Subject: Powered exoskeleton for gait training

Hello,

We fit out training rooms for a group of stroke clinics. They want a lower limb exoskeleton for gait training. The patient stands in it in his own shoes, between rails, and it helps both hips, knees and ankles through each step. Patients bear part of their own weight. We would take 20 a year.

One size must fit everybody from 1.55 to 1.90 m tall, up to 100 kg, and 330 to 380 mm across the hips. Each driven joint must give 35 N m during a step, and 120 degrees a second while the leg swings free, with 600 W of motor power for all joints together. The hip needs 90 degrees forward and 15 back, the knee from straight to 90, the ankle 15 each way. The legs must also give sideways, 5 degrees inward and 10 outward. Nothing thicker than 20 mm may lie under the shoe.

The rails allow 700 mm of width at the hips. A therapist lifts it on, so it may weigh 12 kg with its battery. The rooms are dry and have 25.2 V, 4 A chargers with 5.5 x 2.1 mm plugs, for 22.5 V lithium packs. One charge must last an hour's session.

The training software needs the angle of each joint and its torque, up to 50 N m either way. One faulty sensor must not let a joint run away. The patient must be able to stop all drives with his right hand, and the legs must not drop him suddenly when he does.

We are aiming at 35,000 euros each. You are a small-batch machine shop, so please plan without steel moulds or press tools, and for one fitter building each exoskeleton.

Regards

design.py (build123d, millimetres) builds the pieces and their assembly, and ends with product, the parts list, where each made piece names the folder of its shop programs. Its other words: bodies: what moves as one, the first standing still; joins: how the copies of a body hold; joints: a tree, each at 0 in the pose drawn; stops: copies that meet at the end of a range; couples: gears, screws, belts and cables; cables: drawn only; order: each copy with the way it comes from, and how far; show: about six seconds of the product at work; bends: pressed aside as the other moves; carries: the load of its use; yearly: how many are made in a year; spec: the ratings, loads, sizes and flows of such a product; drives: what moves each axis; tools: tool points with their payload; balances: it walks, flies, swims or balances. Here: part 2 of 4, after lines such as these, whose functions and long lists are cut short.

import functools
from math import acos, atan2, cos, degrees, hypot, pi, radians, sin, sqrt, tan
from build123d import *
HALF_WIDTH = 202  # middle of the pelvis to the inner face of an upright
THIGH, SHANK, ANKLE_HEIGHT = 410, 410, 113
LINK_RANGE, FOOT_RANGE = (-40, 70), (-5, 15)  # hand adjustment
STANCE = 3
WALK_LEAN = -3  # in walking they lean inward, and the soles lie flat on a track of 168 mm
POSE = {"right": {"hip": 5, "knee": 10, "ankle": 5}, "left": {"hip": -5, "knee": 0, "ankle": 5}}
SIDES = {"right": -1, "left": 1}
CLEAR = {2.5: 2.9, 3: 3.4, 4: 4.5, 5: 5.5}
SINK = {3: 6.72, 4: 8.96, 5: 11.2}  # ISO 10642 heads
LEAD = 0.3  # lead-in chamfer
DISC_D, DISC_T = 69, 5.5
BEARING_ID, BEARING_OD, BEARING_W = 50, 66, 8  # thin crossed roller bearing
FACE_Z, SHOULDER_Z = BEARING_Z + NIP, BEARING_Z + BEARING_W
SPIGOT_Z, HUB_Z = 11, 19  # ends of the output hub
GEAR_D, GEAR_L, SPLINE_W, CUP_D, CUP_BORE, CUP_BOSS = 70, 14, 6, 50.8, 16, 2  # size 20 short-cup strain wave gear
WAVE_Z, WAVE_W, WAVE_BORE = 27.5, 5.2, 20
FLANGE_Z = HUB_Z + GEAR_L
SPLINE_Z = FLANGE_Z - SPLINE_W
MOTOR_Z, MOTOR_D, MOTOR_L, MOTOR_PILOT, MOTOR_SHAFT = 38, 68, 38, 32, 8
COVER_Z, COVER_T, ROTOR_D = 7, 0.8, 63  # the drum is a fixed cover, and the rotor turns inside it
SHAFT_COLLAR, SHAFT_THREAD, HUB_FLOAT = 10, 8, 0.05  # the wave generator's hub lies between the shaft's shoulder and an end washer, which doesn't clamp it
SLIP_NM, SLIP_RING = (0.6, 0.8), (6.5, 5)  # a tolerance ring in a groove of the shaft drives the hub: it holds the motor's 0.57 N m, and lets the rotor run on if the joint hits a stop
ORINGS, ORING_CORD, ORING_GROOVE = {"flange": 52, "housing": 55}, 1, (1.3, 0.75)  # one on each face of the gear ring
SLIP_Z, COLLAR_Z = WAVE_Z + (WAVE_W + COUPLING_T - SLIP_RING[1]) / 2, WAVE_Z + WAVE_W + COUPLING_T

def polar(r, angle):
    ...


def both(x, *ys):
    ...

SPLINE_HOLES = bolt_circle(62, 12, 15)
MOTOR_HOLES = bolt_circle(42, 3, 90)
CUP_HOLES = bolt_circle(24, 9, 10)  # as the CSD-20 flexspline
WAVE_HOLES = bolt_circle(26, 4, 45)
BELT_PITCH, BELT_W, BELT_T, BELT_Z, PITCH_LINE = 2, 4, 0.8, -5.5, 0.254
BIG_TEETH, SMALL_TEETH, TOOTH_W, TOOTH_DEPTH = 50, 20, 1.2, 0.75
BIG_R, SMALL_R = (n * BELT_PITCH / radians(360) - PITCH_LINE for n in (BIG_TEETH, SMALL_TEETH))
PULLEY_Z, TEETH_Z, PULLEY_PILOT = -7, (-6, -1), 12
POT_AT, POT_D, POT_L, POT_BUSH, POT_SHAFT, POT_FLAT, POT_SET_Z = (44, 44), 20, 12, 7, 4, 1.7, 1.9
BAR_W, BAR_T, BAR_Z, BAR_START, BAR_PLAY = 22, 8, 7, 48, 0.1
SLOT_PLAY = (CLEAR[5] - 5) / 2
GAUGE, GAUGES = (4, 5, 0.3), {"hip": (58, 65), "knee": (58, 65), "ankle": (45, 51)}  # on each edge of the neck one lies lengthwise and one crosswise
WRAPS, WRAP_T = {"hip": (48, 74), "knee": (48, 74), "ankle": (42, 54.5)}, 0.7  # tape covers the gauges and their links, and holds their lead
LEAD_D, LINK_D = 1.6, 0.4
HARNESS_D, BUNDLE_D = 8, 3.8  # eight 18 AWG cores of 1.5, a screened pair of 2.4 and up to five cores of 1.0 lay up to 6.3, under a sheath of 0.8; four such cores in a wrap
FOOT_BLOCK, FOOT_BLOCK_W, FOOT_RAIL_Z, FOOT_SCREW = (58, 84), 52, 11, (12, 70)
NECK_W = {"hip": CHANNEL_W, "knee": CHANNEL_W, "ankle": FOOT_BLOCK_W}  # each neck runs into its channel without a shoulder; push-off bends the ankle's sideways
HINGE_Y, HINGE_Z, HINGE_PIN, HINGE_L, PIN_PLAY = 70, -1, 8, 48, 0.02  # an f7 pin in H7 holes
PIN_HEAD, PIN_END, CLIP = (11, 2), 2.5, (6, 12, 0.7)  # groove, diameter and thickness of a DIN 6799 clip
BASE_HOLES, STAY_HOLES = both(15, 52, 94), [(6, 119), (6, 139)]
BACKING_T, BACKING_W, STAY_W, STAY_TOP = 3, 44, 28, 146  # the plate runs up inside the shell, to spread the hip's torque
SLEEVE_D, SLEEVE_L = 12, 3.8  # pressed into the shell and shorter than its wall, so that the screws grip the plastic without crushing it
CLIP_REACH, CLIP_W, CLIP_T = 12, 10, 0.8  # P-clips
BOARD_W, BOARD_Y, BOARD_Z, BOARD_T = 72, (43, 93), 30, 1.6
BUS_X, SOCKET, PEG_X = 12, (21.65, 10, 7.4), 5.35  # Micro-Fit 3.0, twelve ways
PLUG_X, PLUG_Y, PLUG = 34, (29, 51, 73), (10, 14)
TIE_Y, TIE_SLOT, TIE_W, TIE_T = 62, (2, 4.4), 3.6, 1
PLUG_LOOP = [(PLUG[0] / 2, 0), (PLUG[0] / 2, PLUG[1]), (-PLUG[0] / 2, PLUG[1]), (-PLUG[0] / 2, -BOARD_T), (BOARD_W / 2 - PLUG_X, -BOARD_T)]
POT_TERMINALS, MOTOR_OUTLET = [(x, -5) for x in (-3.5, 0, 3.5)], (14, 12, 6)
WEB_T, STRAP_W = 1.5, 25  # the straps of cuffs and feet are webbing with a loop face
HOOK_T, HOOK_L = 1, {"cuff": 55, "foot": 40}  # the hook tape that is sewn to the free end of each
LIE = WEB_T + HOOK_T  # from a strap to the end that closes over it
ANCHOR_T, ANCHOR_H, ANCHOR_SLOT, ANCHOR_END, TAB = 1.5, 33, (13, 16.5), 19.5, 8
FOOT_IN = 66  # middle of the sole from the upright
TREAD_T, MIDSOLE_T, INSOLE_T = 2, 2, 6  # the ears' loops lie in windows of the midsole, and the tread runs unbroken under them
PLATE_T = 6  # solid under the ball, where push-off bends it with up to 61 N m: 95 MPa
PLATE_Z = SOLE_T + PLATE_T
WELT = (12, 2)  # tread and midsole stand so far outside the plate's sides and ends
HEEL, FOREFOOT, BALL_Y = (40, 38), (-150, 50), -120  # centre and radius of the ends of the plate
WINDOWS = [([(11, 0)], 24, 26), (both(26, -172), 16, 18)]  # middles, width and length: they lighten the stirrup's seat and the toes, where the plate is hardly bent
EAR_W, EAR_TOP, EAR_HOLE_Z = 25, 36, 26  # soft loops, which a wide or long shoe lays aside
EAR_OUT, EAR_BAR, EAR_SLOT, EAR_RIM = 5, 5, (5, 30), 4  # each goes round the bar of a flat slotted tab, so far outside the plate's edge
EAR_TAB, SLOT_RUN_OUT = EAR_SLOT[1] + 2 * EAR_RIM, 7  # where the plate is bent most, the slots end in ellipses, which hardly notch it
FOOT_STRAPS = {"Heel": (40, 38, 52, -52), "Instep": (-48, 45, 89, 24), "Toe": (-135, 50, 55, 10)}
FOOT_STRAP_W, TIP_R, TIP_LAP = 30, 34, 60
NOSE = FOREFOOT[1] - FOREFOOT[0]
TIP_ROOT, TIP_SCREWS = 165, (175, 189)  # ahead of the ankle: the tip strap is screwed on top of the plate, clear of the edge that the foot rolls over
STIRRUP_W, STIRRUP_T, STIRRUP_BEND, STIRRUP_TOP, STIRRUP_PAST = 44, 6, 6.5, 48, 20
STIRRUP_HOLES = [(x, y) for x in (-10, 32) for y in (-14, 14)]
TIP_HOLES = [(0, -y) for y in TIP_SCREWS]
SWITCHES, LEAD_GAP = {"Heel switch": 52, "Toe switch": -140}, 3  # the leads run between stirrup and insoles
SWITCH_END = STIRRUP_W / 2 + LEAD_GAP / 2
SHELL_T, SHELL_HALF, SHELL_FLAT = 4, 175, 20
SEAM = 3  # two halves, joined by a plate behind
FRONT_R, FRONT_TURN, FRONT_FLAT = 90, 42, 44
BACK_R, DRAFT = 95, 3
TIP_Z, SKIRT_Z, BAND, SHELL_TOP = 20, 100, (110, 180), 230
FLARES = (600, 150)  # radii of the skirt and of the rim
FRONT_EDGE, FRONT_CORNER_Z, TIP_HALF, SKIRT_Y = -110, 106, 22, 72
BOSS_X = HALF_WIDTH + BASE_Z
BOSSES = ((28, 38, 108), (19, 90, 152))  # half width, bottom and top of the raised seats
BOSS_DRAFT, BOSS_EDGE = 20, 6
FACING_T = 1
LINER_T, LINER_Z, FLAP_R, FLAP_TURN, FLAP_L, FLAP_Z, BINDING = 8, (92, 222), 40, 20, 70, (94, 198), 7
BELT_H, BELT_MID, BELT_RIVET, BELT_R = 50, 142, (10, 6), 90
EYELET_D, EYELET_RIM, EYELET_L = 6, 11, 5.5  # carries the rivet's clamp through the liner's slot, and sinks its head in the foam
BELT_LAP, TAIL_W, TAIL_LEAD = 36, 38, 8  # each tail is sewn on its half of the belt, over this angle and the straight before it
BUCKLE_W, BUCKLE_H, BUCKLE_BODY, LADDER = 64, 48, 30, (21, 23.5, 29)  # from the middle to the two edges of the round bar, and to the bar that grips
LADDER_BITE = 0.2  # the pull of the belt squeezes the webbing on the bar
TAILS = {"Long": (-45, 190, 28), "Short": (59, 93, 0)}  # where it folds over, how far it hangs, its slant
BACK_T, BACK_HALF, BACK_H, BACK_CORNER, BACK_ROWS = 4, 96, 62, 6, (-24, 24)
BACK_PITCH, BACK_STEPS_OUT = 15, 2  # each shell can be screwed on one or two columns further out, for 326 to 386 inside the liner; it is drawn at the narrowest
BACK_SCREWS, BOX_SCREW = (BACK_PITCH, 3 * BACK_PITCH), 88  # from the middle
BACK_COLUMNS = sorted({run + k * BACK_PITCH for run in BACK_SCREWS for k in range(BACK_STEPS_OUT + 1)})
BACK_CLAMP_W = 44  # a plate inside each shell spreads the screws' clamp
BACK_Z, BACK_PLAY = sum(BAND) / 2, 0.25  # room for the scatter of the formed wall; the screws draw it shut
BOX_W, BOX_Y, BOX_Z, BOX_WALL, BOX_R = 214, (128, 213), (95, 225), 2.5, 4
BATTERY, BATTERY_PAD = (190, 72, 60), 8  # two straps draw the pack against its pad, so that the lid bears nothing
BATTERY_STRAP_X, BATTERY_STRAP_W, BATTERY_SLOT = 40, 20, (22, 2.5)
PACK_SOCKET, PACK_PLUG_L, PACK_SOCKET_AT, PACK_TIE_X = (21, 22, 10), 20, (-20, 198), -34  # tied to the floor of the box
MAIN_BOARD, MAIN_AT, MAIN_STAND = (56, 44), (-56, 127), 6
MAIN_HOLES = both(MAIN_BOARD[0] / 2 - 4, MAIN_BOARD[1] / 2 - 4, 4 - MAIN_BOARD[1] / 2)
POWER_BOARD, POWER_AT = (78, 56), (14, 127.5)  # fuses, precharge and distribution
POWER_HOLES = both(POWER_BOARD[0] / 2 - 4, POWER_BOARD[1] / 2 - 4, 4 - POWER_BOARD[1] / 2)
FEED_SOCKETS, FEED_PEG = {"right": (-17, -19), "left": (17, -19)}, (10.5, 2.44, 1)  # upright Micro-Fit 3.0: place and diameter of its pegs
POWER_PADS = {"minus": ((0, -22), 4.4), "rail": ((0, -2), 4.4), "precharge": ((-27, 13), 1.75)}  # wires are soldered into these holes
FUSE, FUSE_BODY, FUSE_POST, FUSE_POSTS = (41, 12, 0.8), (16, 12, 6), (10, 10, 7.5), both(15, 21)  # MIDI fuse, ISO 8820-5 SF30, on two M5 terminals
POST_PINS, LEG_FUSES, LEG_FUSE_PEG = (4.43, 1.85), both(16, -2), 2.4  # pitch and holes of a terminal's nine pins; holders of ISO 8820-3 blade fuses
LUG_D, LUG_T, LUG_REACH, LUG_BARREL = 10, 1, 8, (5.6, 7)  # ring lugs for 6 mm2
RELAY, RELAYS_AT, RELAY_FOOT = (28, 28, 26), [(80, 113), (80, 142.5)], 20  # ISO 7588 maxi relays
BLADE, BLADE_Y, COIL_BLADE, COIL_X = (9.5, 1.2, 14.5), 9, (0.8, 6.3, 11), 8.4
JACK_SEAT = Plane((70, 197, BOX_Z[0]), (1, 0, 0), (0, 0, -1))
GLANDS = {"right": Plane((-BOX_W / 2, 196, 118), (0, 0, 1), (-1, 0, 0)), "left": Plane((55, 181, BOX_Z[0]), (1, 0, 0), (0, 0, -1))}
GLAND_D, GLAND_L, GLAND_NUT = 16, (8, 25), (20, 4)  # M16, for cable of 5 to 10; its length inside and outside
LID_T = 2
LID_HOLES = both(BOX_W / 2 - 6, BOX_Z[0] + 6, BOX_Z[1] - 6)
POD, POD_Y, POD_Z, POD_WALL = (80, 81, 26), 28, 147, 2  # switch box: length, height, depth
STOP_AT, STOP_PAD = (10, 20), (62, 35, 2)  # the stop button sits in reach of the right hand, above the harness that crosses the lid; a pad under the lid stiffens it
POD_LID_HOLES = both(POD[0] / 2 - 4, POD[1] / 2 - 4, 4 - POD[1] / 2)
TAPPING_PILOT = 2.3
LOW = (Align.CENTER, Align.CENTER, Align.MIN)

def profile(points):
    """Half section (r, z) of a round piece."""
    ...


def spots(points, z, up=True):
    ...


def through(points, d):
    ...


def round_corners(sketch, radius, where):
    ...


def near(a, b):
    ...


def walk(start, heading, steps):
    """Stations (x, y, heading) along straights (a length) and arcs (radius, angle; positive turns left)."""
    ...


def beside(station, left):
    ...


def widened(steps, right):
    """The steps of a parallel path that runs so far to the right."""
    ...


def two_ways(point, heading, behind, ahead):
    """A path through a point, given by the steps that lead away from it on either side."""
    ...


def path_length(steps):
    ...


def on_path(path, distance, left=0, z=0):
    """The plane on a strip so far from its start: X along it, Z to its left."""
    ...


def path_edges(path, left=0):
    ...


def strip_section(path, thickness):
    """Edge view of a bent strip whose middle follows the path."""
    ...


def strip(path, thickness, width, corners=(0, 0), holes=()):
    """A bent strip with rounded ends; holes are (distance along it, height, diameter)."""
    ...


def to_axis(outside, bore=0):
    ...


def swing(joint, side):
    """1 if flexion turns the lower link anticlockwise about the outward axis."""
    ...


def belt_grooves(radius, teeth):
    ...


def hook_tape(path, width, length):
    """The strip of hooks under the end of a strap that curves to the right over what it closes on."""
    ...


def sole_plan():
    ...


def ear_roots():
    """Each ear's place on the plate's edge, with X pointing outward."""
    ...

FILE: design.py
def foot_plate_plan():
    """Where push-off bends it, from the stirrup to the toe strap, its edges run straight along the outside of the tabs."""
    sole = sole_plan()
    (instep, narrow, *_), (toe, wide, *_), out = FOOT_STRAPS["Instep"], FOOT_STRAPS["Toe"], EAR_OUT + EAR_BAR / 2
    side = [(HEEL[1], HEEL[0] - EAR_W), (narrow + out, instep + EAR_TAB / 2), (narrow + out, instep - EAR_TAB / 2), (wide + out, toe + EAR_TAB / 2), (wide + out, toe)]
    with BuildSketch() as plan:
        add(sole)
        Polygon(*side[::-1], *[(-x, y) for x, y in side], align=None)
        with Locations(*[root * Pos(EAR_OUT + EAR_BAR / 2, 0) for root in ear_roots()]):
            RectangleRounded(2 * (EAR_BAR + EAR_SLOT[0]), EAR_TAB, 3, align=(Align.MAX, Align.CENTER))
        round_corners(plan, 3.5, lambda x, y: near(sole.wire().distance_to((x, y, 0)), 0) and any(near(abs(y - ear), EAR_TAB / 2) for ear in (HEEL[0], toe)))
        with Locations(*[root * Pos(EAR_OUT - (EAR_BAR + EAR_SLOT[0]) / 2, 0) for root in ear_roots()]):
            SlotOverall(*EAR_SLOT[::-1], 90, mode=Mode.SUBTRACT)
        with Locations(*both(narrow, instep - EAR_W / 2, instep + EAR_W / 2), *both(wide, toe + EAR_W / 2)):
            Ellipse(EAR_SLOT[0] / 2, SLOT_RUN_OUT, mode=Mode.SUBTRACT)
        for middles, width, length in WINDOWS:
            with Locations(*middles):
                SlotOverall(length, width, 90, mode=Mode.SUBTRACT)
    return plan.sketch


def make_foot_plate():
    """Turned over, it serves the other foot."""
    plan = foot_plate_plan()
    with BuildPart() as plate:
        extrude(plan, PLATE_T / 2, both=True)
        through(STIRRUP_HOLES + TIP_HOLES, 4)
    return plate.part


def tread_plan():
    """It covers the plate with its tabs and ears."""
    (heel, narrow, *_), (toe, wide, *_) = FOOT_STRAPS["Heel"], FOOT_STRAPS["Toe"]
    side = [(narrow + WELT[0], heel + EAR_TAB / 2), (wide + WELT[0], toe + EAR_TAB / 2), (wide + WELT[0], toe - EAR_TAB / 2)]
    with BuildSketch() as plan:
        with BuildLine():
            for s in (-1, 1):
                Polyline(*[(s * x, y) for x, y in side])
            for (x, y), end in ((side[0], sum(HEEL) + WELT[1]), (side[-1], -NOSE - WELT[1])):
                ThreePointArc((-x, y), (0, end), (x, y))
        make_face()
        round_corners(plan, 8, lambda x, y: not near(y, side[1][1]))
    return plan.sketch


def midsole_plan():
    tread = tread_plan()
    with BuildSketch() as plan:
        add(tread)
        with Locations(*[root * Pos(-WEB_T, 0) for root in ear_roots()]):
            RectangleRounded(2 * WELT[0], EAR_W + 2, 1, align=(Align.MIN, Align.CENTER), mode=Mode.SUBTRACT)
    return plan.sketch


def make_midsole():
    with BuildPart() as midsole:
        extrude(midsole_plan(), MIDSOLE_T, dir=(0, 0, 1))
    return midsole.part


def make_tread():
    with BuildPart() as tread:
        extrude(tread_plan(), TREAD_T, dir=(0, 0, 1))
    return tread.part


def insole_plan(end):
    """The foam stops short of the stirrup, of the ears and of the tip strap."""
    way = 1 if end == "heel" else -1
    sole = sole_plan()
    with BuildSketch() as plan:
        add(sole)
        with Locations(*ear_roots()):
            RectangleRounded(*EAR_SLOT, 1, mode=Mode.SUBTRACT)
        with Locations((0, -NOSE)):
            RectangleRounded(STRAP_W + 2, 2 * (NOSE - TIP_ROOT + 1), 1, mode=Mode.SUBTRACT)
        with Locations((0, way * (STIRRUP_W / 2 + LEAD_GAP - 200))):
            Rectangle(200, 400, mode=Mode.SUBTRACT)
    return plan.sketch


def make_insole(end):
    with BuildPart() as insole:
        extrude(insole_plan(end), INSOLE_T, dir=(0, 0, 1))
    return insole.part


def stirrup():
    """X outward from the middle of the sole, Y up."""
    mid, radius, turn = PLATE_Z + STIRRUP_T / 2, STIRRUP_BEND + STIRRUP_T / 2, 90 + WALK_LEAN
    out = BAR_Z + STIRRUP_T / 2
    corner = FOOT_IN + out / cos(radians(WALK_LEAN)) - mid * tan(radians(WALK_LEAN))
    tangent = radius * tan(radians(turn / 2))
    corner_below_axis = ANKLE_HEIGHT + out * tan(radians(WALK_LEAN)) - mid / cos(radians(WALK_LEAN))
    return (-STIRRUP_PAST, mid), 0, [STIRRUP_PAST + corner - tangent, (radius, turn), corner_below_axis - tangent - STIRRUP_TOP]


STIRRUP_SLOT = (FOOT_SCREW[1] - FOOT_RANGE[1] + SLOT_PLAY - STIRRUP_TOP, FOOT_SCREW[1] - FOOT_RANGE[0] - SLOT_PLAY - STIRRUP_TOP)  # from its top


def make_stirrup():
    """Its edges lie in the groove of the ankle arm, and carry the torque."""
    path = stirrup()
    blank = strip(path, STIRRUP_T, STIRRUP_W - BAR_PLAY)
    with BuildPart() as piece:
        add(blank)
        with Locations(*[on_path(path, STIRRUP_PAST + x, STIRRUP_T / 2, y) for x, y in STIRRUP_HOLES]):
            CounterSinkHole(CLEAR[4] / 2, SINK[4] / 2, STIRRUP_T, 90)
        with BuildSketch(on_path(path, path_length(path[2]) - sum(STIRRUP_SLOT) / 2)):
            with Locations((0, -FOOT_SCREW[0]), (0, FOOT_SCREW[0])):
                SlotCenterToCenter(STIRRUP_SLOT[1] - STIRRUP_SLOT[0], CLEAR[5])
        extrude(amount=STIRRUP_T, both=True, mode=Mode.SUBTRACT)
    return piece.part


def foot_strap(name, hook=False):
    """Half of an arch from ear to ear: X across the foot, Y its rise above the rivets. The hook tab laps over the strap from the other side."""
    _, half, rise, _ = FOOT_STRAPS[name]
    half += EAR_OUT
    radius, way = half - STRAP_W / 2, -1 if hook else 1
    steps = [rise - radius + TAB + LIE * hook, (radius, way * 90), 2 * (half - radius), *[(radius + LIE, -90)] * hook]
    return ((way * half, -TAB), 90, steps), WEB_T, FOOT_STRAP_W, (TAB - 1, 3), [(TAB, 0, 3.2)]


def foot_strap_place(name):
    y, _, _, lean = FOOT_STRAPS[name]
    return Pos(0, y, EAR_HOLE_Z) * Rot(90 + lean, 0, 0)


def tip_strap():
    """From its screws along the top of the plate, then up and back over the toes: X forward, Y up."""
    y, _, rise, lean = FOOT_STRAPS["Toe"]
    end = Vector(-y, EAR_HOLE_Z) + polar(rise - WEB_T - LIE, 90 - lean) + polar(FOOT_STRAP_W / 2, 180 - lean)
    start, bend = (TIP_ROOT, PLATE_Z + WEB_T / 2), 2 * WEB_T
    root, over = [NOSE - bend - TIP_ROOT, (bend, 90)], (TIP_R, 90 - lean)
    x, z, _ = walk(start, 0, [*root, over])[-1]
    run = (x - end.X) / cos(radians(lean))
    path = (start, 0, [*root, end.Y - run * sin(radians(lean)) - z, over, run])
    return path, WEB_T, STRAP_W, (0, 0), [(screw - TIP_ROOT, 0, 4.2) for screw in TIP_SCREWS]


def tip_hook_tab():
    """Sewn under the toe strap, it closes over the tip strap wherever the shoe's length has it."""
    path = tip_strap()[0]
    end = walk(*path)[-1]
    return (beside(end, -LIE), end[2] + 180, [path[2][-1], (TIP_R + LIE, -TIP_LAP)]), WEB_T, STRAP_W, (0, 3), []


def hook_tab(name):
    return tip_hook_tab() if name == "Tip" else foot_strap(name, hook=True)


def make_foot_strap(name):
    return strip(*foot_strap(name))


def make_hook_tab(name):
    return strip(*hook_tab(name))


def make_foot_tape(name):
    path, _, width, corners, _ = hook_tab(name)
    return strip(*hook_tape(path, width, HOOK_L["foot"]), (corners[1], 0))


def make_tip_strap():
    return strip(*tip_strap())


# ================================================================ pelvis
def back_run():
    """From the end of the rear corner to the middle of the back, on the shell's outer face."""
    return walk((SHELL_HALF, 0), 90, [SHELL_FLAT, (BACK_R, 90 - DRAFT)])[-1][0] / cos(radians(DRAFT))


BACK_STEPS = [SHELL_FLAT, (BACK_R, 90 - DRAFT), back_run()]
FRONT_STEPS = [SHELL_FLAT, (FRONT_R, -FRONT_TURN)]
BACK_Y = walk((SHELL_HALF, 0), 90, BACK_STEPS)[-1][1]
SHELL_PATH = two_ways((SHELL_HALF, 0), 90, [*FRONT_STEPS, FRONT_FLAT + 30], BACK_STEPS)


def shell_body(inset, depth, path, z0, z1):
    """The flared wall swept round the hip, from inset to depth below the shell's outer face."""
    skirt, rim = (degrees(atan2(h, sqrt(r * r - h * h))) for h, r in zip((BAND[0] - z0, z1 - BAND[1]), FLARES))
    flare = two_ways((0, BAND[0]), 90, [(FLARES[0], skirt)], [BAND[1] - BAND[0], (FLARES[1], -rim)])
    ends = walk(*flare)
    start, heading, _ = path
    with BuildPart() as body:
        with BuildSketch(Plane((*start, 0), (*polar(1, heading - 90), 0), (*polar(1, heading + 180), 0))):
            with BuildLine():
                for left in (inset, depth):
                    add(path_edges(flare, left))
                for end in (ends[0], ends[-1]):
                    Line(beside(end, inset), beside(end, depth))
            make_face()
        sweep(path=Wire(path_edges(path)), is_frenet=False)
    return body.part


def shell_bosses(inset):
    """The raised seats of the hip bracket and of the switch box."""
    with BuildPart() as bosses:
        for half, z0, z1 in BOSSES:
            depth, less = 22, inset * tan(radians(45 - BOSS_DRAFT / 2))
            with BuildSketch(Plane.YZ.offset(BOSS_X - inset)):
                with Locations((0, (z0 + z1) / 2)):
                    RectangleRounded(2 * (half - less), z1 - z0 - 2 * less, 10 - less)
            boss = extrude(amount=-depth, taper=-BOSS_DRAFT, mode=Mode.PRIVATE)
            add(boss.fillet(BOSS_EDGE - inset, boss.faces().sort_by(Axis.X)[-1].edges()))
    return bosses.part


def shell_outline():
    """The trim line as seen from the side."""
    with BuildSketch(Plane.YZ) as outline:
        Polygon((FRONT_EDGE, SHELL_TOP), (FRONT_EDGE, FRONT_CORNER_Z), (-TIP_HALF, TIP_Z), (TIP_HALF, TIP_Z), (SKIRT_Y, SKIRT_Z), (150, SKIRT_Z), (150, SHELL_TOP), align=None)
        round_corners(outline, 14, lambda y, z: y < 100)
    return outline.sketch


def belt_rivets(left=0):
    at = FRONT_FLAT + 30 - BELT_RIVET[0]
    return [on_path(SHELL_PATH, at, left, BELT_MID + s * BELT_RIVET[1]) for s in (-1, 1)]


def back_screws(run, left=0):
    return [on_path(SHELL_PATH, path_length(SHELL_PATH[2]) - run, left, BACK_Z + z) for z in BACK_ROWS]


def shell_holes():
    """Planes on the outer face of the left half, Z inward, with the diameter of each hole."""
    seat = [Plane((BOSS_X, y, z), z_dir=(-1, 0, 0)) for y, z in BASE_HOLES + STAY_HOLES]
    return [(p, SLEEVE_D) for p in seat] + [(p, 4.2) for p in belt_rivets()] + [(p, CLEAR[4]) for run in BACK_SCREWS for p in back_screws(run)]


def shell(side):
    start, heading, steps = SHELL_PATH
    longer = two_ways(start, heading, [2], [*steps, 2])
    outside = shell_body(0, 16, SHELL_PATH, TIP_Z - 5, SHELL_TOP + 8) + shell_bosses(0)
    room = shell_body(SHELL_T, 30, longer, TIP_Z - 8, SHELL_TOP + 12) + shell_bosses(SHELL_T)
    with BuildPart() as half:
        add(outside)
        add(room, mode=Mode.SUBTRACT)
        extrude(Pos(SEAM, 0, 0) * shell_outline(), 2 * SHELL_HALF, dir=(1, 0, 0), mode=Mode.INTERSECT)
        for plane, d in shell_holes():
            with Locations(plane):
                Cylinder(d / 2, 2 * SHELL_T + 2, mode=Mode.SUBTRACT)
        if side == "right":
            mirror(about=Plane.YZ, mode=Mode.REPLACE)
    return half.part


def make_left_shell():
    return shell("left")


def make_right_shell():
    return shell("right")


def across_back(out, centre_r, steps):
    """A path round the back, symmetric about the middle, so far outside the shell's outer face; steps follow its straight runs."""
    run = back_run() + (out - centre_r) * tan(radians(DRAFT))
    half = [(centre_r, DRAFT), run + steps[0], *steps[1:]]
    y = BACK_Y + (out - centre_r) / cos(radians(DRAFT)) + centre_r
    start, heading, path = two_ways((0, y), 180, [(s[0], -s[1]) if isinstance(s, tuple) else s for s in half], half)
    middle = len(half) - 1
    return start, heading, [*path[:middle], (centre_r, 2 * DRAFT), *path[middle + 2:]]


BACK_PATH = across_back(BACK_T / 2 + BACK_PLAY, 4.5 * BACK_T, [BACK_HALF - back_run()])


def back_holes(runs, left):
    """Planes on the back plate so far to either side of its middle, Z toward the wearer."""
    length = path_length(BACK_PATH[2])
    return [on_path(BACK_PATH, at, left, z) for run in runs for at in (BACK_HALF - run, length - BACK_HALF + run) for z in BACK_ROWS]


def make_back_plate():
    blank = strip(BACK_PATH, BACK_T, BACK_H, (BACK_CORNER, BACK_CORNER))
    with BuildPart() as plate:
        add(blank)
        with Locations(*back_holes(BACK_COLUMNS, BACK_T / 2)):
            Hole(4 / 2, BACK_T)
        with Locations(*back_holes([BOX_SCREW], BACK_T / 2)):
            CounterSinkHole(CLEAR[4] / 2, SINK[4] / 2, BACK_T, 90)
    return plate.part


BACK_CLAMP_HOLES = both((BACK_SCREWS[1] - BACK_SCREWS[0]) / 2, *BACK_ROWS)


def back_clamp_plan():
    with BuildSketch() as plan:
        RectangleRounded(BACK_CLAMP_W, BACK_H, BACK_CORNER)
        RectangleRounded(BACK_CLAMP_W / 2, BACK_H / 2, BACK_CORNER, mode=Mode.SUBTRACT)
        with Locations(*BACK_CLAMP_HOLES):
            Circle(CLEAR[4] / 2, mode=Mode.SUBTRACT)
    return plan.sketch


def make_back_clamp():
    with BuildPart() as plate:
        extrude(back_clamp_plan(), BACKING_T)
        with spots(BACK_CLAMP_HOLES, BACKING_T):
            CounterSinkHole(CLEAR[4] / 2, SINK[4] / 2, BACKING_T, 90)
    return plate.part


def liner_path():
    """Along the inside of the shells; at the back it lies on the clamp plates."""
    inset, forward = SHELL_T + LINER_T / 2, BACKING_T / cos(radians(DRAFT))
    (x, y), heading, steps = across_back(-inset, 100, [0, (BACK_R - inset, 90 - DRAFT), 2 * SHELL_FLAT - forward, (FRONT_R - inset, FRONT_TURN), FRONT_FLAT - 4, (FLAP_R, FLAP_TURN), FLAP_L])
    return (x, y - forward), heading, steps


def flap_plan(inset=0):
    """The tapered end of the liner: X from its tip, Y is height."""
    with BuildSketch() as plan:
        Polygon((0, FLAP_Z[0]), (FLAP_L, LINER_Z[0]), (FLAP_L, LINER_Z[1]), (0, FLAP_Z[1]), align=None)
        round_corners(plan, 16, lambda x, y: near(x, 0))
        if inset:
            offset(amount=-inset, kind=Kind.INTERSECTION)
    return plan.sketch


def flap_planes(out=0):
    """At each tip of the liner, on its outer side: X along the flap, Y up."""
    path = liner_path()
    tips = (on_path(path, 0, -out), on_path(path, path_length(path[2]), -out))
    return [Plane(p.origin, p.x_dir * way, p.z_dir * -way) for p, way in zip(tips, (1, -1))]


LINER_SLIP = BACK_STEPS_OUT * BACK_PITCH


def liner_slots():
    """The middles of the slots in which the belt's rivets slip when the shells are set wider, measured from either tip."""
    return [(path_length(liner_path()[2][:3]) - BELT_RIVET[0] - LINER_SLIP / 2, BELT_MID + s * BELT_RIVET[1]) for s in (-1, 1)]


def make_liner():
    start, heading, steps = path = liner_path()
    x, y, heading = walk(start, heading, steps[:1])[-1]
    flap = flap_plan()
    with BuildPart() as liner:
        extrude(Pos(0, 0, LINER_Z[0]) * strip_section(((x, y), heading, steps[1:-1]), LINER_T), LINER_Z[1] - LINER_Z[0], dir=(0, 0, 1))
        for plane in flap_planes():
            extrude(plane * flap, LINER_T / 2, both=True)
        with BuildSketch(*[on_path(path, run, 0, z) for x, z in liner_slots() for run in (x, path_length(steps) - x)]):
            SlotCenterToCenter(LINER_SLIP, EYELET_D)
        extrude(amount=LINER_T, both=True, mode=Mode.SUBTRACT)
    return liner.part


def make_facing():
    """Loop fabric on the outside of a flap."""
    with BuildPart() as piece:
        extrude(flap_plan(BINDING), FACING_T / 2, both=True)
    return piece.part


def belt_half():
    """From its rivets on the left shell toward the buckle."""
    out = WEB_T / 2
    x, y, heading = walk((SHELL_HALF + out, 0), -90, widened([SHELL_FLAT, (FRONT_R, 8 - FRONT_TURN)], -out))[-1]
    path = two_ways((x, y), heading, [WEB_T], [(FRONT_R + out, -8), FRONT_FLAT + 6, (BELT_R, -BELT_LAP), TAIL_LEAD])
    at = path_length(path[2][:2]) + BELT_RIVET[0]
    return path, WEB_T, BELT_H, (0, 0), [(at, s * BELT_RIVET[1], 4.2) for s in (-1, 1)]


def make_belt_half():
    return strip(*belt_half())


WEB_BEND = 1.5 * WEB_T  # the middle of the webbing in its tightest fold


def tail_path(name):
    """The adjusting strap as on the left side: from the belt round the buckle's ladder bar, and back under the gripping bar to where it folds over."""
    lap = walk(*belt_half()[0])[-3]
    start = walk(beside(lap, WEB_T), lap[2], [-TAIL_LEAD])[-1]
    dip, steps = 40, [TAIL_LEAD, (BELT_R + WEB_T, FRONT_TURN - 90)]
    slope = (2 * WEB_BEND * cos(radians(dip)) - WEB_T - 0.1) / sin(radians(dip))
    steps += [walk(start[:2], lap[2], steps)[-1][0] - LADDER[0], (WEB_BEND, 180), LADDER[1] - LADDER[0], (WEB_BEND, dip), slope, (WEB_BEND, -dip)]
    return start[:2], lap[2], [*steps, abs(TAILS[name][0]) - walk(start[:2], lap[2], steps)[-1][0]]


def tail_fold(name):
    """The angle between strap and fold, and the way along Z in which the end hangs: the right tail is fitted upside down."""
    x, _, slant = TAILS[name]
    return (90 + slant) / 2, -1 if x > 0 else 1


def make_tail(name):
    """Its free end folds forward on a slant, and hangs."""
    start, heading, steps = tail_path(name)
    (angle, down), (x, y, _) = tail_fold(name), walk(start, heading, steps)[-1]
    crease, hang = Vector(cos(radians(angle)), 0, down * sin(radians(angle))), Vector(cos(radians(2 * angle)), 0, down * sin(radians(2 * angle)))
    skew, advance = TAIL_W / 2 / tan(radians(angle)), pi * WEB_BEND / tan(radians(angle))
    threaded = strip((start, heading, steps[:-1]), WEB_T, TAIL_W)
    with BuildPart() as fold:
        with BuildSketch(Plane.XZ):
            with Locations((WEB_BEND, 0)):
                Rectangle(WEB_T, TAIL_W / sin(radians(angle)))
        sweep(path=Edge.make_helix(2 * advance, advance, WEB_BEND, lefthand=down > 0), is_frenet=True)
    with BuildPart() as tail:
        add(threaded)
        with BuildSketch(Plane((x, y, 0), (1, 0, 0), (0, -down, 0))):
            Polygon((-steps[-1], -TAIL_W / 2), (-skew, -TAIL_W / 2), (skew, TAIL_W / 2), (-steps[-1], TAIL_W / 2), align=None)
        extrude(amount=WEB_T / 2, both=True)
        add(Plane((x, y - WEB_BEND, 0), (0, 1, 0), crease).location * fold.part)
        with BuildSketch(Plane(Vector(x, y - 2 * WEB_BEND, 0) + crease * advance, hang, (0, down, 0))):
            Polygon((-skew, -TAIL_W / 2), (TAILS[name][1], -TAIL_W / 2), (TAILS[name][1], TAIL_W / 2), (skew, TAIL_W / 2), align=None)
        extrude(amount=WEB_T / 2, both=True)
    return tail.part


BUCKLE_Y = walk(*tail_path("Long"))[3][1] - WEB_BEND


def rear(y):
    """A plane across the rear box, facing forward, with the pelvis' X and Z as its X and Y."""
    return Plane.XZ.offset(-y)


def on_front_wall(points, stand=0):
    return [Plane((x, BOX_Y[0] + BOX_WALL + stand, z), (1, 0, 0), (0, 1, 0)) for x, z in points]


def box_seats():
    """On the back plate's outer face, Z toward the wearer."""
    return [p.shift_origin(p.origin + Vector(0, 0, BACK_Z)) for p in back_holes([BOX_SCREW], -BACK_T / 2)]


def mirrored(plane):
    flip = lambda v: (-v.X, v.Y, v.Z)
    return Plane(flip(plane.origin), flip(plane.x_dir), flip(plane.z_dir))


MAIN_POSTS = [(MAIN_AT[0] + x, MAIN_AT[1] + z) for x, z in MAIN_HOLES]
UNIT_POSTS = [(POWER_AT[0] + x, POWER_AT[1] + z) for x, z in POWER_HOLES] + [(x - RELAY_FOOT, z) for x, z in RELAYS_AT]

BATTERY_AT = (0, (sum(BOX_Y) + BOX_WALL) / 2, BOX_Z[1] - 2 * BOX_WALL - BATTERY[2] / 2)
PACK_LOOP = [(s * PACK_SOCKET[0] / 2, z) for s, z in ((1, PACK_SOCKET[2]), (-1, PACK_SOCKET[2]), (-1, -BOX_WALL), (1, -BOX_WALL))]


def make_rear_box():
    height, middle = BOX_Z[1] - BOX_Z[0], sum(BOX_Z) / 2
    inside, depth = BOX_Y[0] + BOX_WALL, BOX_Y[1] - BOX_Y[0]
    with BuildPart() as box:
        with BuildSketch(rear(BOX_Y[0])):
            with Locations((0, middle)):
                RectangleRounded(BOX_W, height, BOX_R)
        extrude(amount=-depth)
        with BuildSketch(rear(inside)):
            with Locations((0, middle)):
                RectangleRounded(BOX_W - 2 * BOX_WALL, height - 2 * BOX_WALL, BOX_R - BOX_WALL)
            with Locations(*LID_HOLES):
                RectangleRounded(9, 9, 2, mode=Mode.SUBTRACT)
            with Locations(*both(BOX_W / 2 - 12, BATTERY_AT[2] - (BATTERY[2] + BOX_WALL) / 2)):  # ledges under the battery
                Rectangle(22, BOX_WALL, mode=Mode.SUBTRACT)
            with Locations(*both((BOX_W + BATTERY[0]) / 4, BATTERY_AT[2])):  # ribs beside it
                Rectangle((BOX_W - BATTERY[0]) / 2 - 1, BOX_WALL, mode=Mode.SUBTRACT)
        extrude(amount=-depth, mode=Mode.SUBTRACT)
        with Locations(*box_seats()):
            Cylinder(6.5, 9.5, align=(Align.CENTER, Align.CENTER, Align.MAX))
            Hole(5 / 2, 8)
        with Locations(*on_front_wall(MAIN_POSTS + UNIT_POSTS)):
            Cylinder(3.5, MAIN_STAND, align=LOW)
        with Locations(*on_front_wall(MAIN_POSTS + UNIT_POSTS, MAIN_STAND)):
            Hole(TAPPING_PILOT / 2, MAIN_STAND + 1)
        with Locations(*[Plane((x, BOX_Y[1], z), z_dir=(0, 1, 0)) for x, z in LID_HOLES]):
            Hole(4 / 2, 9)
        with Locations(*GLANDS.values()):
            Hole((GLAND_D + 0.4) / 2, BOX_WALL + 1)
        with Locations(JACK_SEAT):
            Hole(8.3 / 2, BOX_WALL + 1)
        with BuildSketch(rear(BOX_Y[0])):
            with Locations(*both(BATTERY_STRAP_X, *[BATTERY_AT[2] + s * (BATTERY[2] + WEB_T) / 2 for s in (-1, 1)])):
                Rectangle(*BATTERY_SLOT)
        extrude(amount=-BOX_WALL, mode=Mode.SUBTRACT)
        with BuildSketch(Plane.XY.offset(BOX_Z[0])):
            with Locations(*[(PACK_TIE_X, PACK_SOCKET_AT[1] + s * (PACK_SOCKET[0] + TIE_SLOT[0]) / 2) for s in (-1, 1)]):
                Rectangle(*TIE_SLOT[::-1])
        extrude(amount=BOX_WALL, mode=Mode.SUBTRACT)
    return box.part


def rear_lid_plan():
    with BuildSketch() as plan:
        with Locations((0, sum(BOX_Z) / 2)):
            RectangleRounded(BOX_W, BOX_Z[1] - BOX_Z[0], BOX_R)
        with Locations(*LID_HOLES):
            Circle(CLEAR[3] / 2, mode=Mode.SUBTRACT)
    return plan.sketch


def make_rear_lid():
    with BuildPart() as lid:
        extrude(rear(BOX_Y[1] + LID_T) * rear_lid_plan(), LID_T)
    return lid.part


def battery_pad_plan():
    with BuildSketch() as plan:
        RectangleRounded(BATTERY[0] - 20, BATTERY[2] - 10, 5)
    return plan.sketch


def make_battery_pad():
    with BuildPart() as pad:
        extrude(battery_pad_plan(), BATTERY_PAD)
    return pad.part


def main_board_plan():
    with BuildSketch() as plan:
        RectangleRounded(*MAIN_BOARD, 2)
        with Locations(*MAIN_HOLES):
            Circle(3.2 / 2, mode=Mode.SUBTRACT)
    return plan.sketch


def make_main_board():
    with BuildPart() as board:
        extrude(main_board_plan(), BOARD_T)
    return board.part


FEED_PEGS = [(x + s * FEED_PEG[0], y + FEED_PEG[1]) for x, y in FEED_SOCKETS.values() for s in (-1, 1)]


def power_board_plan():
    with BuildSketch() as plan:
        RectangleRounded(*POWER_BOARD, 2)
        with Locations(*POWER_HOLES):
            Circle(3.2 / 2, mode=Mode.SUBTRACT)
        with Locations(*FEED_PEGS):
            Circle(FEED_PEG[2] / 2, mode=Mode.SUBTRACT)
        with Locations(*FUSE_POSTS), GridLocations(POST_PINS[0], POST_PINS[0], 3, 3):
            Circle(POST_PINS[1] / 2, mode=Mode.SUBTRACT)
        with Locations(*LEG_FUSES):
            Circle(LEG_FUSE_PEG / 2, mode=Mode.SUBTRACT)
        for point, d in POWER_PADS.values():
            with Locations(point):
                Circle(d / 2, mode=Mode.SUBTRACT)
    return plan.sketch


def make_power_board():
    with BuildPart() as board:
        extrude(power_board_plan(), BOARD_T)
    return board.part


POD_SEATS = [(POD_Y - y, z - POD_Z) for y, z in STAY_HOLES]
POD_PORTS = {"feed": Plane((-POD[0] / 2, -3, 15), z_dir=(-1, 0, 0)), "leg": Plane((8, -POD[1] / 2, 16), z_dir=(0, -1, 0))}
ROCKER = Plane((POD[0] / 2, -13, POD[2] / 2 + 1), (0, 1, 0), (1, 0, 0))
GROMMET_BORE, GROMMET_D, GROMMET_RIM = 9.5, 12.7, 16


def make_switch_box():
    """X forward, Y up, Z outward."""
    with BuildPart() as box:
        with BuildSketch():
            RectangleRounded(POD[0], POD[1], 2.5)
        extrude(amount=POD[2])
        with BuildSketch(Plane.XY.offset(POD_WALL)):
            Rectangle(POD[0] - 2 * POD_WALL, POD[1] - 2 * POD_WALL)
            with Locations(*POD_LID_HOLES):
                RectangleRounded(7, 7, 1.5, mode=Mode.SUBTRACT)
        extrude(amount=POD[2], mode=Mode.SUBTRACT)
        with Locations(*POD_SEATS):
            Cylinder(6, 7, align=LOW)
        through(POD_SEATS, 6)
        with spots(POD_LID_HOLES, POD[2]):
            Hole(TAPPING_PILOT / 2, 10)
        with Locations(ROCKER):
            Box(19.2, 12.9, 2 * POD_WALL + 1, mode=Mode.SUBTRACT)
        with Locations(*POD_PORTS.values()):
            Hole(GROMMET_D / 2, POD_WALL + 1)
    return box.part


def make_switch_lid():
    with BuildPart() as lid:
        with BuildSketch():
            RectangleRounded(POD[0], POD[1], 2.5)
        extrude(amount=POD_WALL)
        chamfer(lid.edges().group_by(Axis.Z)[-1], 0.6)
        with Locations((0, STOP_AT[1])):
            Box(*STOP_PAD, align=(Align.CENTER, Align.CENTER, Align.MAX))
        through(POD_LID_HOLES, 3.2)
        through([STOP_AT], 22.3)  # 22 mm panel cut-out, IEC 60947-5-1
    return lid.part


# ================================================================ bought parts
def lathe(points):
    with BuildPart() as piece:
        revolve(profile(points), Axis.Z)
    return piece.part


def tube(bore, d, z0, z1):
    return lathe([(bore / 2, z0), (d / 2, z0), (d / 2, z1), (bore / 2, z1)])


HEADS = {"ISO4762": {3: (5.5, 3, 2.5), 4: (7, 4, 3), 5: (8.5, 5, 4)}, "ISO7380": {3: (5.7, 1.65, 2), 4: (7.6, 2.2, 2.5), 5: (9.5, 2.75, 3)},
         "ISO10642": {3: (6.72, 0, 2), 4: (8.96, 0, 2.5)}, "ISO4026": {3: (3, 0, 1.5)}}


def make_screw(standard, d, length):
    across, high, key = HEADS[standard][d]
    r = across / 2
    head = {"ISO4762": [(d / 2, 0), (r, 0), (r, 0.9 * high), (r - 0.1 * high, high)],
            "ISO7380": [(d / 2, 0), (r, 0), (r, 0.15 * high), (0.9 * r, 0.4 * high), (0.7 * r, 0.75 * high), (0.45 * r, high)],
            "ISO10642": [(d / 2, d / 2 - r), (r, 0)], "ISO4026": [(d / 2, 0)]}[standard]
    with BuildPart() as screw:
        revolve(profile([(0, -length), (0.38 * d, -length), (d / 2, 0.12 * d - length), *head, (0, high)]), Axis.Z)
        with BuildSketch(Plane.XY.offset(high)):
            RegularPolygon(key / 2, 6, major_radius=False)
        extrude(amount=-0.45 * d, mode=Mode.SUBTRACT)
    return screw.part


def make_tapping_screw(length):
    with BuildPart() as screw:
        revolve(profile([(0, -length), (0.3, -length), (1.45, 2.3 - length), (1.45, 0), (2.75, 0), (2.75, 1.4), (1.8, 2.4), (0, 2.4)]), Axis.Z)
        with Locations((0, 0, 2.4)):
            Box(3, 0.7, 2.6, mode=Mode.SUBTRACT)
            Box(0.7, 3, 2.6, mode=Mode.SUBTRACT)
    return screw.part


def make_rivet(d, grip):
    dome = [(0.875 * d, 0), (0.72 * d, 0.3 * d), (0.4 * d, 0.52 * d), (0, 0.6 * d)]
    return lathe([*[(r, -grip - z) for r, z in dome[::-1]], (d / 2, -grip), (d / 2, 0), *dome])


def make_pin(d, length):
    return lathe(to_axis([(0.4 * d, 0), (d / 2, 0.1 * d), (d / 2, length - 0.1 * d), (0.4 * d, length)]))


def make_nut(bore, flats, high):
    with BuildPart() as nut:
        with BuildSketch():
            RegularPolygon(flats / 2, 6, major_radius=False)
            Circle(bore / 2, mode=Mode.SUBTRACT)
        extrude(amount=high)
    return nut.part


def make_lock_nut():
    hexagon, collar = make_nut(5, 8, 4.7), tube(5, 7.6, 4.7, 6.2)
    with BuildPart() as nut:
        add([hexagon, collar])
    return nut.part


def make_hinge_pin():
    """The head's underside is at Z = 0."""
    r, groove, tip = (HINGE_PIN - PIN_PLAY) / 2, -HINGE_L - 0.1, -HINGE_L - PIN_END
    neck = [(r, groove - CLIP[2] - 0.04), (CLIP[0] / 2, groove - CLIP[2] - 0.04), (CLIP[0] / 2, groove), (r, groove)]
    return lathe(to_axis([(r - 0.7, tip), (r, tip + 0.7), *neck, (r, 0), (PIN_HEAD[0] / 2, 0), (PIN_HEAD[0] / 2, PIN_HEAD[1])]))


def make_hinge_clip():
    with BuildPart() as clip:
        with BuildSketch():
            Circle(CLIP[1] / 2)
            Circle(CLIP[0] / 2, mode=Mode.SUBTRACT)
            Rectangle(CLIP[1], 0.87 * CLIP[0], align=(Align.MIN, Align.CENTER), mode=Mode.SUBTRACT)
        extrude(amount=CLIP[2])
    return clip.part


def make_clip(bore):
    """Its screw is at the origin, and the cable runs along X."""
    with BuildPart() as clip:
        with BuildSketch(Plane.YZ):
            with Locations((-CLIP_W / 2, 0)):
                Rectangle(CLIP_REACH + CLIP_W / 2, 2 * CLIP_T, align=Align.MIN)
            with Locations((CLIP_REACH, bore / 2 + CLIP_T)):
                Circle(bore / 2 + CLIP_T)
                Circle(bore / 2, mode=Mode.SUBTRACT)
        extrude(amount=CLIP_W / 2, both=True)
        through([(0, 0)], 5.3)
    return clip.part


def band(points, thickness, width):
    """Tape or webbing drawn tight round the polygon."""
    with BuildPart() as loop:
        with BuildSketch():
            Polygon(*points, align=None)
            offset(amount=thickness)
            Polygon(*points, align=None, mode=Mode.SUBTRACT)
        extrude(amount=width / 2, both=True)
    return loop.part


def neck_section(joint, more=0):
    """Outline of the gauged neck, with the lead along its edge at +X."""
    half, top = NECK_W[joint] / 2 + GAUGE[2] + LINK_D + more, DISC_T + LINK_D + 0.1 + more
    lead = [(half + LEAD_D, (DISC_T + s * (LEAD_D + more)) / 2) for s in (-1, 1)]
    return [(-half, -more), (half, -more), *lead, (half, top), (-half, top)]


def make_gauge_wrap(joint):
    return band(neck_section(joint), WRAP_T, WRAPS[joint][1] - WRAPS[joint][0])


def make_battery_strap():
    """Round the pack and the front wall: X runs backward from the wall's outer face."""
    depth, half = BATTERY_AT[1] + BATTERY[1] / 2 - BOX_Y[0], BATTERY[2] / 2
    return band([(0, -half), (depth, -half), (depth, half), (0, half)], WEB_T, BATTERY_STRAP_W)


def make_motor_stator():
    """Origin on the mounting face; the leads leave at -Y."""
    bore, seat = SHAFT_COLLAR / 2 + 0.03, MOTOR_D / 2 - COVER_T
    with BuildPart() as stator:
        revolve(profile([(bore, -1.5), (MOTOR_PILOT / 2 - 0.01, -1.5), (MOTOR_PILOT / 2 - 0.01, 0), (30, 0), (30, COVER_Z - 1.5), (MOTOR_D / 2, COVER_Z - 1.5), (MOTOR_D / 2, COVER_Z),
                         (seat, COVER_Z), (seat, 10), (13, 10), (13, 13), (26, 13), (26, 31), (13, 31), (13, 33.9), (bore, 33.9)]), Axis.Z)
        with Locations((0, -MOTOR_D / 2, COVER_Z - MOTOR_OUTLET[2])):
            Box(*MOTOR_OUTLET, align=LOW)
        with spots(MOTOR_HOLES, 0, up=False):
            Hole(4 / 2, 7.5)
    return stator.part


def make_motor_cover():
    r = MOTOR_D / 2
    with BuildPart() as cover:
        revolve(profile([(0, MOTOR_L - COVER_T), (r - COVER_T, MOTOR_L - COVER_T), (r - COVER_T, COVER_Z), (r, COVER_Z), (r, MOTOR_L), (0, MOTOR_L)]), Axis.Z)
        fillet(cover.edges().group_by(Axis.Z)[-1], COVER_T)
    return cover.part


SHAFT_TIP, SHAFT_STEP = WAVE_Z - HUB_FLOAT - MOTOR_Z, COLLAR_Z - MOTOR_Z  # from the motor's face


def make_motor_rotor():
    r, low, high = MOTOR_SHAFT / 2 - 0.01, SLIP_Z - MOTOR_Z, SLIP_Z + SLIP_RING[1] - MOTOR_Z
    groove = [(r, low), (SLIP_RING[0] / 2, low), (SLIP_RING[0] / 2, high), (r, high)]
    shaft = [(0, SHAFT_TIP), (r - LEAD, SHAFT_TIP), (r, SHAFT_TIP + LEAD), *groove, (r, SHAFT_STEP), (SHAFT_COLLAR / 2, SHAFT_STEP), (SHAFT_COLLAR / 2, 34)]
    with BuildPart() as rotor:
        revolve(profile([*shaft, (26.6, 34), (26.6, 11), (ROTOR_D / 2, 11), (ROTOR_D / 2, 36), (0, 36)]), Axis.Z)
        with spots([(0, 0)], SHAFT_TIP, up=False):
            Hole(4 / 2, SHAFT_THREAD)
    return rotor.part


def make_tolerance_ring():
    """A split band of spring steel. Its waves bite in the hub, and its plain inside slips on the shaft."""
    with BuildPart() as ring:
        with BuildSketch():
            Circle(MOTOR_SHAFT / 2 + 0.02)
            Circle(SLIP_RING[0] / 2 - 0.02, mode=Mode.SUBTRACT)
            Rectangle(MOTOR_SHAFT, 0.5, align=(Align.MIN, Align.CENTER), mode=Mode.SUBTRACT)
        extrude(amount=SLIP_RING[1])
    return ring.part


def make_circular_spline():
    with BuildPart() as ring:
        add(tube(CUP_D + 0.2, GEAR_D - 0.02, SPLINE_Z, FLANGE_Z))
        through(SPLINE_HOLES, CLEAR[3])
    return ring.part


def make_flexspline():
    r, floor = CUP_D / 2, HUB_Z + 1
    with BuildPart() as cup:
        revolve(profile([(CUP_BORE / 2, HUB_Z), (16, HUB_Z), (16, floor), (r - 0.6, floor), (r, floor + 0.6), (r, FLANGE_Z), (r - 0.6, FLANGE_Z), (r - 0.6, floor + 0.6),
                         (16, floor + 0.6), (16, HUB_Z + CUP_BOSS), (CUP_BORE / 2, HUB_Z + CUP_BOSS)]), Axis.Z)
        through(CUP_HOLES, CLEAR[4])
    return cup.part


def make_wave_generator():
    with BuildPart() as plug:
        add(tube(WAVE_BORE, CUP_D - 1.3, WAVE_Z, WAVE_Z + WAVE_W))
        for z in (WAVE_Z, WAVE_Z + WAVE_W - 1):
            add(tube(39, 46, z, z + 1), mode=Mode.SUBTRACT)
        through(WAVE_HOLES, CLEAR[3])
    return plug.part


def make_bearing_ring(outer):
    r = (BEARING_ID + BEARING_OD) / 4 + (0.02 if outer else -0.02)
    seat, way = (BEARING_OD / 2, -LEAD) if outer else (BEARING_ID / 2, LEAD)
    race = [(r, BEARING_W), (r, BEARING_W / 2 + 2), (r - 2, BEARING_W / 2), (r, BEARING_W / 2 - 2), (r, 0)]
    return lathe([(seat + way, 0), (seat, LEAD), (seat, BEARING_W - LEAD), (seat + way, BEARING_W), *race])


def make_oring(seat):
    with BuildPart() as ring:
        Torus((ORINGS[seat] + ORING_CORD) / 2, ORING_CORD / 2)
    return ring.part


def make_pot_body():
    bore = POT_SHAFT / 2 + 0.02
    with BuildPart() as body:
        revolve(profile([(bore, FACE_Z - 4.6), (POT_BUSH / 2, FACE_Z - 4.6), (POT_BUSH / 2, FACE_Z), (POT_D / 2, FACE_Z), (POT_D / 2, FACE_Z + POT_L - 1), (POT_D / 2 - 1, FACE_Z + POT_L),
                         (0, FACE_Z + POT_L), (0, FACE_Z + 8), (6, FACE_Z + 8), (6, FACE_Z + 5.9), (bore, FACE_Z + 5.9)]), Axis.Z)
        with Locations(*[(x, y, FACE_Z + POT_L) for x, y in POT_TERMINALS]):
            Cylinder(0.7, 3, align=LOW)
    return body.part


def make_pot_shaft():
    with BuildPart() as shaft:
        revolve(profile(to_axis([(POT_SHAFT / 2, PULLEY_Z), (POT_SHAFT / 2, FACE_Z + 6), (5.9, FACE_Z + 6), (5.9, FACE_Z + 7.9)])), Axis.Z)
        with Locations((POT_FLAT + 1, 0, 0)):
            Box(2, POT_SHAFT, 4, align=LOW, mode=Mode.SUBTRACT)
    return shaft.part


def make_pot_pulley():
    rim = SMALL_R + 1.5
    with BuildPart() as pulley:
        revolve(profile(to_axis([(rim, PULLEY_Z), (rim, TEETH_Z[0]), (SMALL_R, TEETH_Z[0]), (SMALL_R, TEETH_Z[1]), (rim, TEETH_Z[1]), (rim, -0.3), (6, -0.3), (6, 4)], POT_SHAFT)), Axis.Z)
        extrude(belt_grooves(SMALL_R, SMALL_TEETH), TEETH_Z[1] - TEETH_Z[0], mode=Mode.SUBTRACT)
        with Locations(Plane.YZ.shift_origin((0, 0, POT_SET_Z)).offset(6)):
            Hole(3 / 2, 6)
    return pulley.part


def make_timing_belt():
    span = hypot(*POT_AT)
    lean = degrees(acos((BIG_R - SMALL_R) / span))
    with BuildPart() as belt:
        with BuildSketch(Plane.XY.offset(BELT_Z)):
            for more, mode in ((BELT_T, Mode.ADD), (0, Mode.SUBTRACT)):
                big, small = BIG_R + more, SMALL_R + more
                with BuildLine():
                    ThreePointArc(polar(big, lean), (-big, 0), polar(big, -lean))
                    ThreePointArc(Vector(span, 0) + polar(small, lean), (span + small, 0), Vector(span, 0) + polar(small, -lean))
                    for a in (lean, -lean):
                        Line(polar(big, a), Vector(span, 0) + polar(small, a))
                make_face(mode=mode)
        extrude(amount=BELT_W, dir=(0, 0, 1))
    return belt.part


def block(size, edge=0):
    with BuildPart() as piece:
        Box(*size, align=LOW)
        if edge:
            fillet(piece.edges(), edge)
    return piece.part


def make_socket(size):
    """A keyed housing that stands on Z = 0 with its mouth at Y = 0, facing +Y."""
    w, length, h = size
    with BuildPart() as socket:
        with Locations((0, -length / 2)):
            Box(w, length, h, align=LOW)
        with Locations((0, 0, h / 2)):
            Box(w - 2.4, 12, h - 2.4, mode=Mode.SUBTRACT)
        with Locations((0, -2, h)):
            Box(2.4, 2, 1, align=LOW)
    return socket.part


def make_plug(size, length):
    w, _, h = size
    with BuildPart() as plug:
        with Locations((0, length / 2)):
            Box(w - 1, length, h, align=LOW)
        with Locations((0, -3, h / 2)):
            Box(w - 2.4, 6, h - 2.4)
        with Locations((0, 2.5, h)):
            Box(3.4, 3, 1.9, align=LOW)
        with Locations((0, 1, h + 1.1)):
            Box(3.4, 10, 0.8, align=LOW)
        with BuildSketch(Plane.YZ):  # the latch's barb
            Polygon((-4, h + 1.1), (-3.05, h + 0.5), (-3.05, h + 1.1), align=None)
        extrude(amount=1.7, both=True)
    return plug.part


def make_tie(points):
    """A cable tie drawn tight round the polygon, with its head on the first side."""
    loop, a, b = band(points, TIE_T, TIE_W), Vector(points[0]), Vector(points[1])
    with BuildPart() as tie:
        add(loop)
        with Locations(Plane((a + b) / 2, (b - a).cross(Vector(0, 0, 1)))):
            with Locations((TIE_T + 1.4, 0)):
                Box(3, 4, TIE_W + 1)
    return tie.part


ROUND_HARNESS = [polar((HARNESS_D / 2 + 0.1) / cos(pi / 8), 45 * k - 22.5) for k in range(8)]
# where the harness is tied to the board before it crosses the joint: beside the hip's rear wing, and beside the knee's motor plug
HARNESS_AT = {"hip": (BOARD_W / 2 + HARNESS_D / 2 + 0.2, BOARD_Z + HARNESS_D / 2 + 0.1), "knee": (PLUG_X + (PLUG[0] + HARNESS_D) / 2 + 0.2, BOARD_Z + BOARD_T + SOCKET[2] / 2)}


def wing_loop(joint):
    """Outline of the board's wing and of what is tied to it, measured from the motor plug's place."""
    centre = Vector(HARNESS_AT[joint]) - Vector(PLUG_X, BOARD_Z + BOARD_T)
    hug = lambda *eighths: [tuple(centre + polar((HARNESS_D / 2 + 0.1) / cos(pi / 8), 45 * k + 22.5))[:2] for k in eighths]
    return hug(-1, 0, 1, 2) + [(-PLUG[0] / 2, 0), PLUG_LOOP[3]] + hug(-2) if joint == "hip" else hug(-1, 0) + PLUG_LOOP[1:] + hug(-2)


def over_harness(half, z0, z1, top):
    """Outline of a section and of the harness that lies on top of it."""
    return [(half, z0), (half, z1), (2, top + HARNESS_D + 0.3), (-2, top + HARNESS_D + 0.3), (-half, z1), (-half, z0)]


def make_film_switch(name):
    with BuildPart() as film:
        with BuildSketch():
            Circle(9)
            Rectangle(7, abs(SWITCHES[name]) - SWITCH_END + 1, align=(Align.CENTER, Align.MIN))
        extrude(amount=0.4)
    return film.part


def make_buckle():
    """Side-release buckle with a ladder lock at each end, closed: X along the belt, Y up, Z forward."""
    with BuildPart() as buckle:
        with BuildSketch():
            RectangleRounded(BUCKLE_W, BUCKLE_H, 3)
            Rectangle(2 * LADDER[2], TAIL_W + 1, mode=Mode.SUBTRACT)
        extrude(amount=3, both=True)
        Box(BUCKLE_W, TAIL_W + 1, 3, align=(Align.CENTER, Align.CENTER, Align.MAX), mode=Mode.SUBTRACT)
        with BuildSketch(Plane.XZ):
            with Locations(*both((LADDER[0] + LADDER[1]) / 2, 0)):
                SlotCenterToCenter(LADDER[1] - LADDER[0], 2 * (WEB_BEND + LADDER_BITE) - WEB_T)
        extrude(amount=TAIL_W / 2 + 1, both=True)
        with BuildSketch(Plane.XY.offset(-7.5)):
            RectangleRounded(BUCKLE_BODY, BUCKLE_H - 2, 3)
            with Locations((0, BUCKLE_H / 2 + 4), (0, -BUCKLE_H / 2 - 4)):
                RectangleRounded(18, 20, 5, mode=Mode.SUBTRACT)
        extrude(amount=12)
        chamfer(buckle.edges().group_by(Axis.Z)[-1], 1.2)
    return buckle.part


def make_contactor():
    """On a foot that is screwed down, with two blades for the contact and two for the coil."""
    with BuildPart() as relay:
        Box(*RELAY, align=LOW)
        with BuildSketch():
            with Locations((-RELAY_FOOT / 2, 0)):
                RectangleRounded(RELAY_FOOT + 10, 14, 2)
        extrude(amount=BOARD_T)
        through([(-RELAY_FOOT, 0)], 3.2)
        with spots([(0, -BLADE_Y), (0, BLADE_Y)], RELAY[2]):
            Box(*BLADE, align=LOW)
        with spots(both(COIL_X, 0), RELAY[2]):
            Box(*COIL_BLADE, align=LOW)
    return relay.part


def make_main_fuse():
    with BuildPart() as fuse:
        Box(*FUSE, align=LOW)
        Box(*FUSE_BODY)
        through([(x, 0) for x, _ in FUSE_POSTS], CLEAR[5])
    return fuse.part


def make_fuse_post():
    with BuildPart() as post:
        Box(*FUSE_POST, align=LOW)
        through([(0, 0)], 5)
    return post.part


def make_ring_lug():
    """Bent square: its barrel stands beside the screw, toward -Y."""
    with BuildPart() as lug:
        with BuildSketch():
            Circle(LUG_D / 2)
            Rectangle(LUG_BARREL[0], LUG_REACH, align=(Align.CENTER, Align.MAX))
            Circle(5.3 / 2, mode=Mode.SUBTRACT)
        extrude(amount=LUG_T)
        with Locations((0, -LUG_REACH)):
            Cylinder(LUG_BARREL[0] / 2, LUG_T + LUG_BARREL[1], align=LOW)
    return lug.part


def make_gland():
    r = GLAND_D / 2
    with BuildPart() as gland:
        revolve(profile(to_axis([(r, -GLAND_L[0]), (r, 3.5), (7.6, 3.5), (7.6, 5.5), (10.6, 5.5), (10.6, 19), (10, 20), (7.6, GLAND_L[1])], HARNESS_D + 0.4)), Axis.Z)
        add(make_nut(GLAND_D, 19, 3.5))
    return gland.part


def make_grommet():
    rim, groove = GROMMET_RIM / 2, GROMMET_D / 2
    return lathe(to_axis([(rim - 0.5, -POD_WALL - 1.5), (rim, -POD_WALL), (groove, -POD_WALL), (groove, 0), (rim, 0), (rim - 0.5, 1.5)], GROMMET_BORE))


def make_eyelet():
    return lathe(to_axis([(EYELET_D / 2, -EYELET_L), (EYELET_D / 2, -0.5), (EYELET_RIM / 2, -0.5), (EYELET_RIM / 2, 0)], 4.2))


def make_rocker():
    with BuildPart() as switch:
        Box(21, 15, 2, align=LOW)
        with Locations((0, 0, -11)):
            Box(19, 12.7, 11, align=LOW)
        with Locations((-3.5, 0, -17), (3.5, 0, -17)):
            Box(0.8, 4.8, 6, align=LOW)
        with BuildSketch(Plane.XZ):
            Polygon((-8.3, 2), (8.3, 2), (8.3, 5), (0, 3.2), (-8.3, 3), align=None)
        extrude(amount=5, both=True)
    return switch.part


# ================================================================ where everything stands
def leg_frames(side, height):
    """For each joint the frame of its housing and the frame of its output."""
    s = SIDES[side]
    seat = Plane((s * HALF_WIDTH, 0, height), (0, s, 0), (s, 0, 0)).location
    frame = seat * Pos(0, HINGE_Y, HINGE_Z) * Rot(-STANCE, 0, 0) * Pos(0, -HINGE_Y, -HINGE_Z)
    frames = {"seat": seat}
    for joint, length in (("hip", THIGH), ("knee", SHANK), ("ankle", ANKLE_HEIGHT)):
        output = frame * Rot(0, 0, swing(joint, side) * POSE[side][joint])
        frames[joint] = (frame, output)
        frame = output * Pos(0, -length)
    frames["sole"] = Pos(frame.position) * Rot(0, s * (WALK_LEAN - STANCE), 0) * Pos(-s * FOOT_IN, 0)
    return frames


HIP_HEIGHT = -(leg_frames("left", 0)["sole"] * Pos(-FOREFOOT[1] - WELT[0], 0)).position.Z
PELVIS = Pos(0, 0, HIP_HEIGHT)
FRAMES = {side: leg_frames(side, HIP_HEIGHT) for side in SIDES}
LINKS = {"hip": ("hip carrier", "upper thigh"), "knee": ("lower thigh", "upper shank"), "ankle": ("lower shank", "ankle arm")}
FLIP = Rot(180, 0, 0)
UP, DOWN = (0, 0, 1), (0, 0, -1)

PLACES, BODIES, JOINS, JOINTS, STOPS, COUPLES, DRIVES, CABLES = {}, {"pelvis": []}, [], [], [], [], [], []


def at(frame, *point):
    return [round(v, 3) for v in (frame * Pos(*point)).position]


def way(frame, *direction):
    return [round(v, 6) for v in (frame * Pos(*direction)).position - frame.position]


def put(piece, body, *places):
    """Registers copies of a piece on a body, and gives their names."""
    names = []
    for place in places:
        PLACES.setdefault(piece, []).append(place)
        names.append(f"{piece}-{len(PLACES[piece])}")
    BODIES.setdefault(body, []).extend(names)
    return names


def step(names, frame, direction, travel=60):
    return {"put": names, "from": way(frame, *direction), "travel": travel}


def fit(steps, piece, body, frame, places, direction=UP, travel=60):
    """Registers copies, and the step in which they go in."""
    names = put(piece, body, *[frame * p for p in places])
    steps.append(step(names, frame, direction, travel))
    return names


def fit_each(steps, piece, body, places, direction=UP, travel=25):
    """The same for fasteners that each go in along their own axis."""
    return [fit(steps, piece, body, place, [Pos()], direction, travel)[0] for place in places]
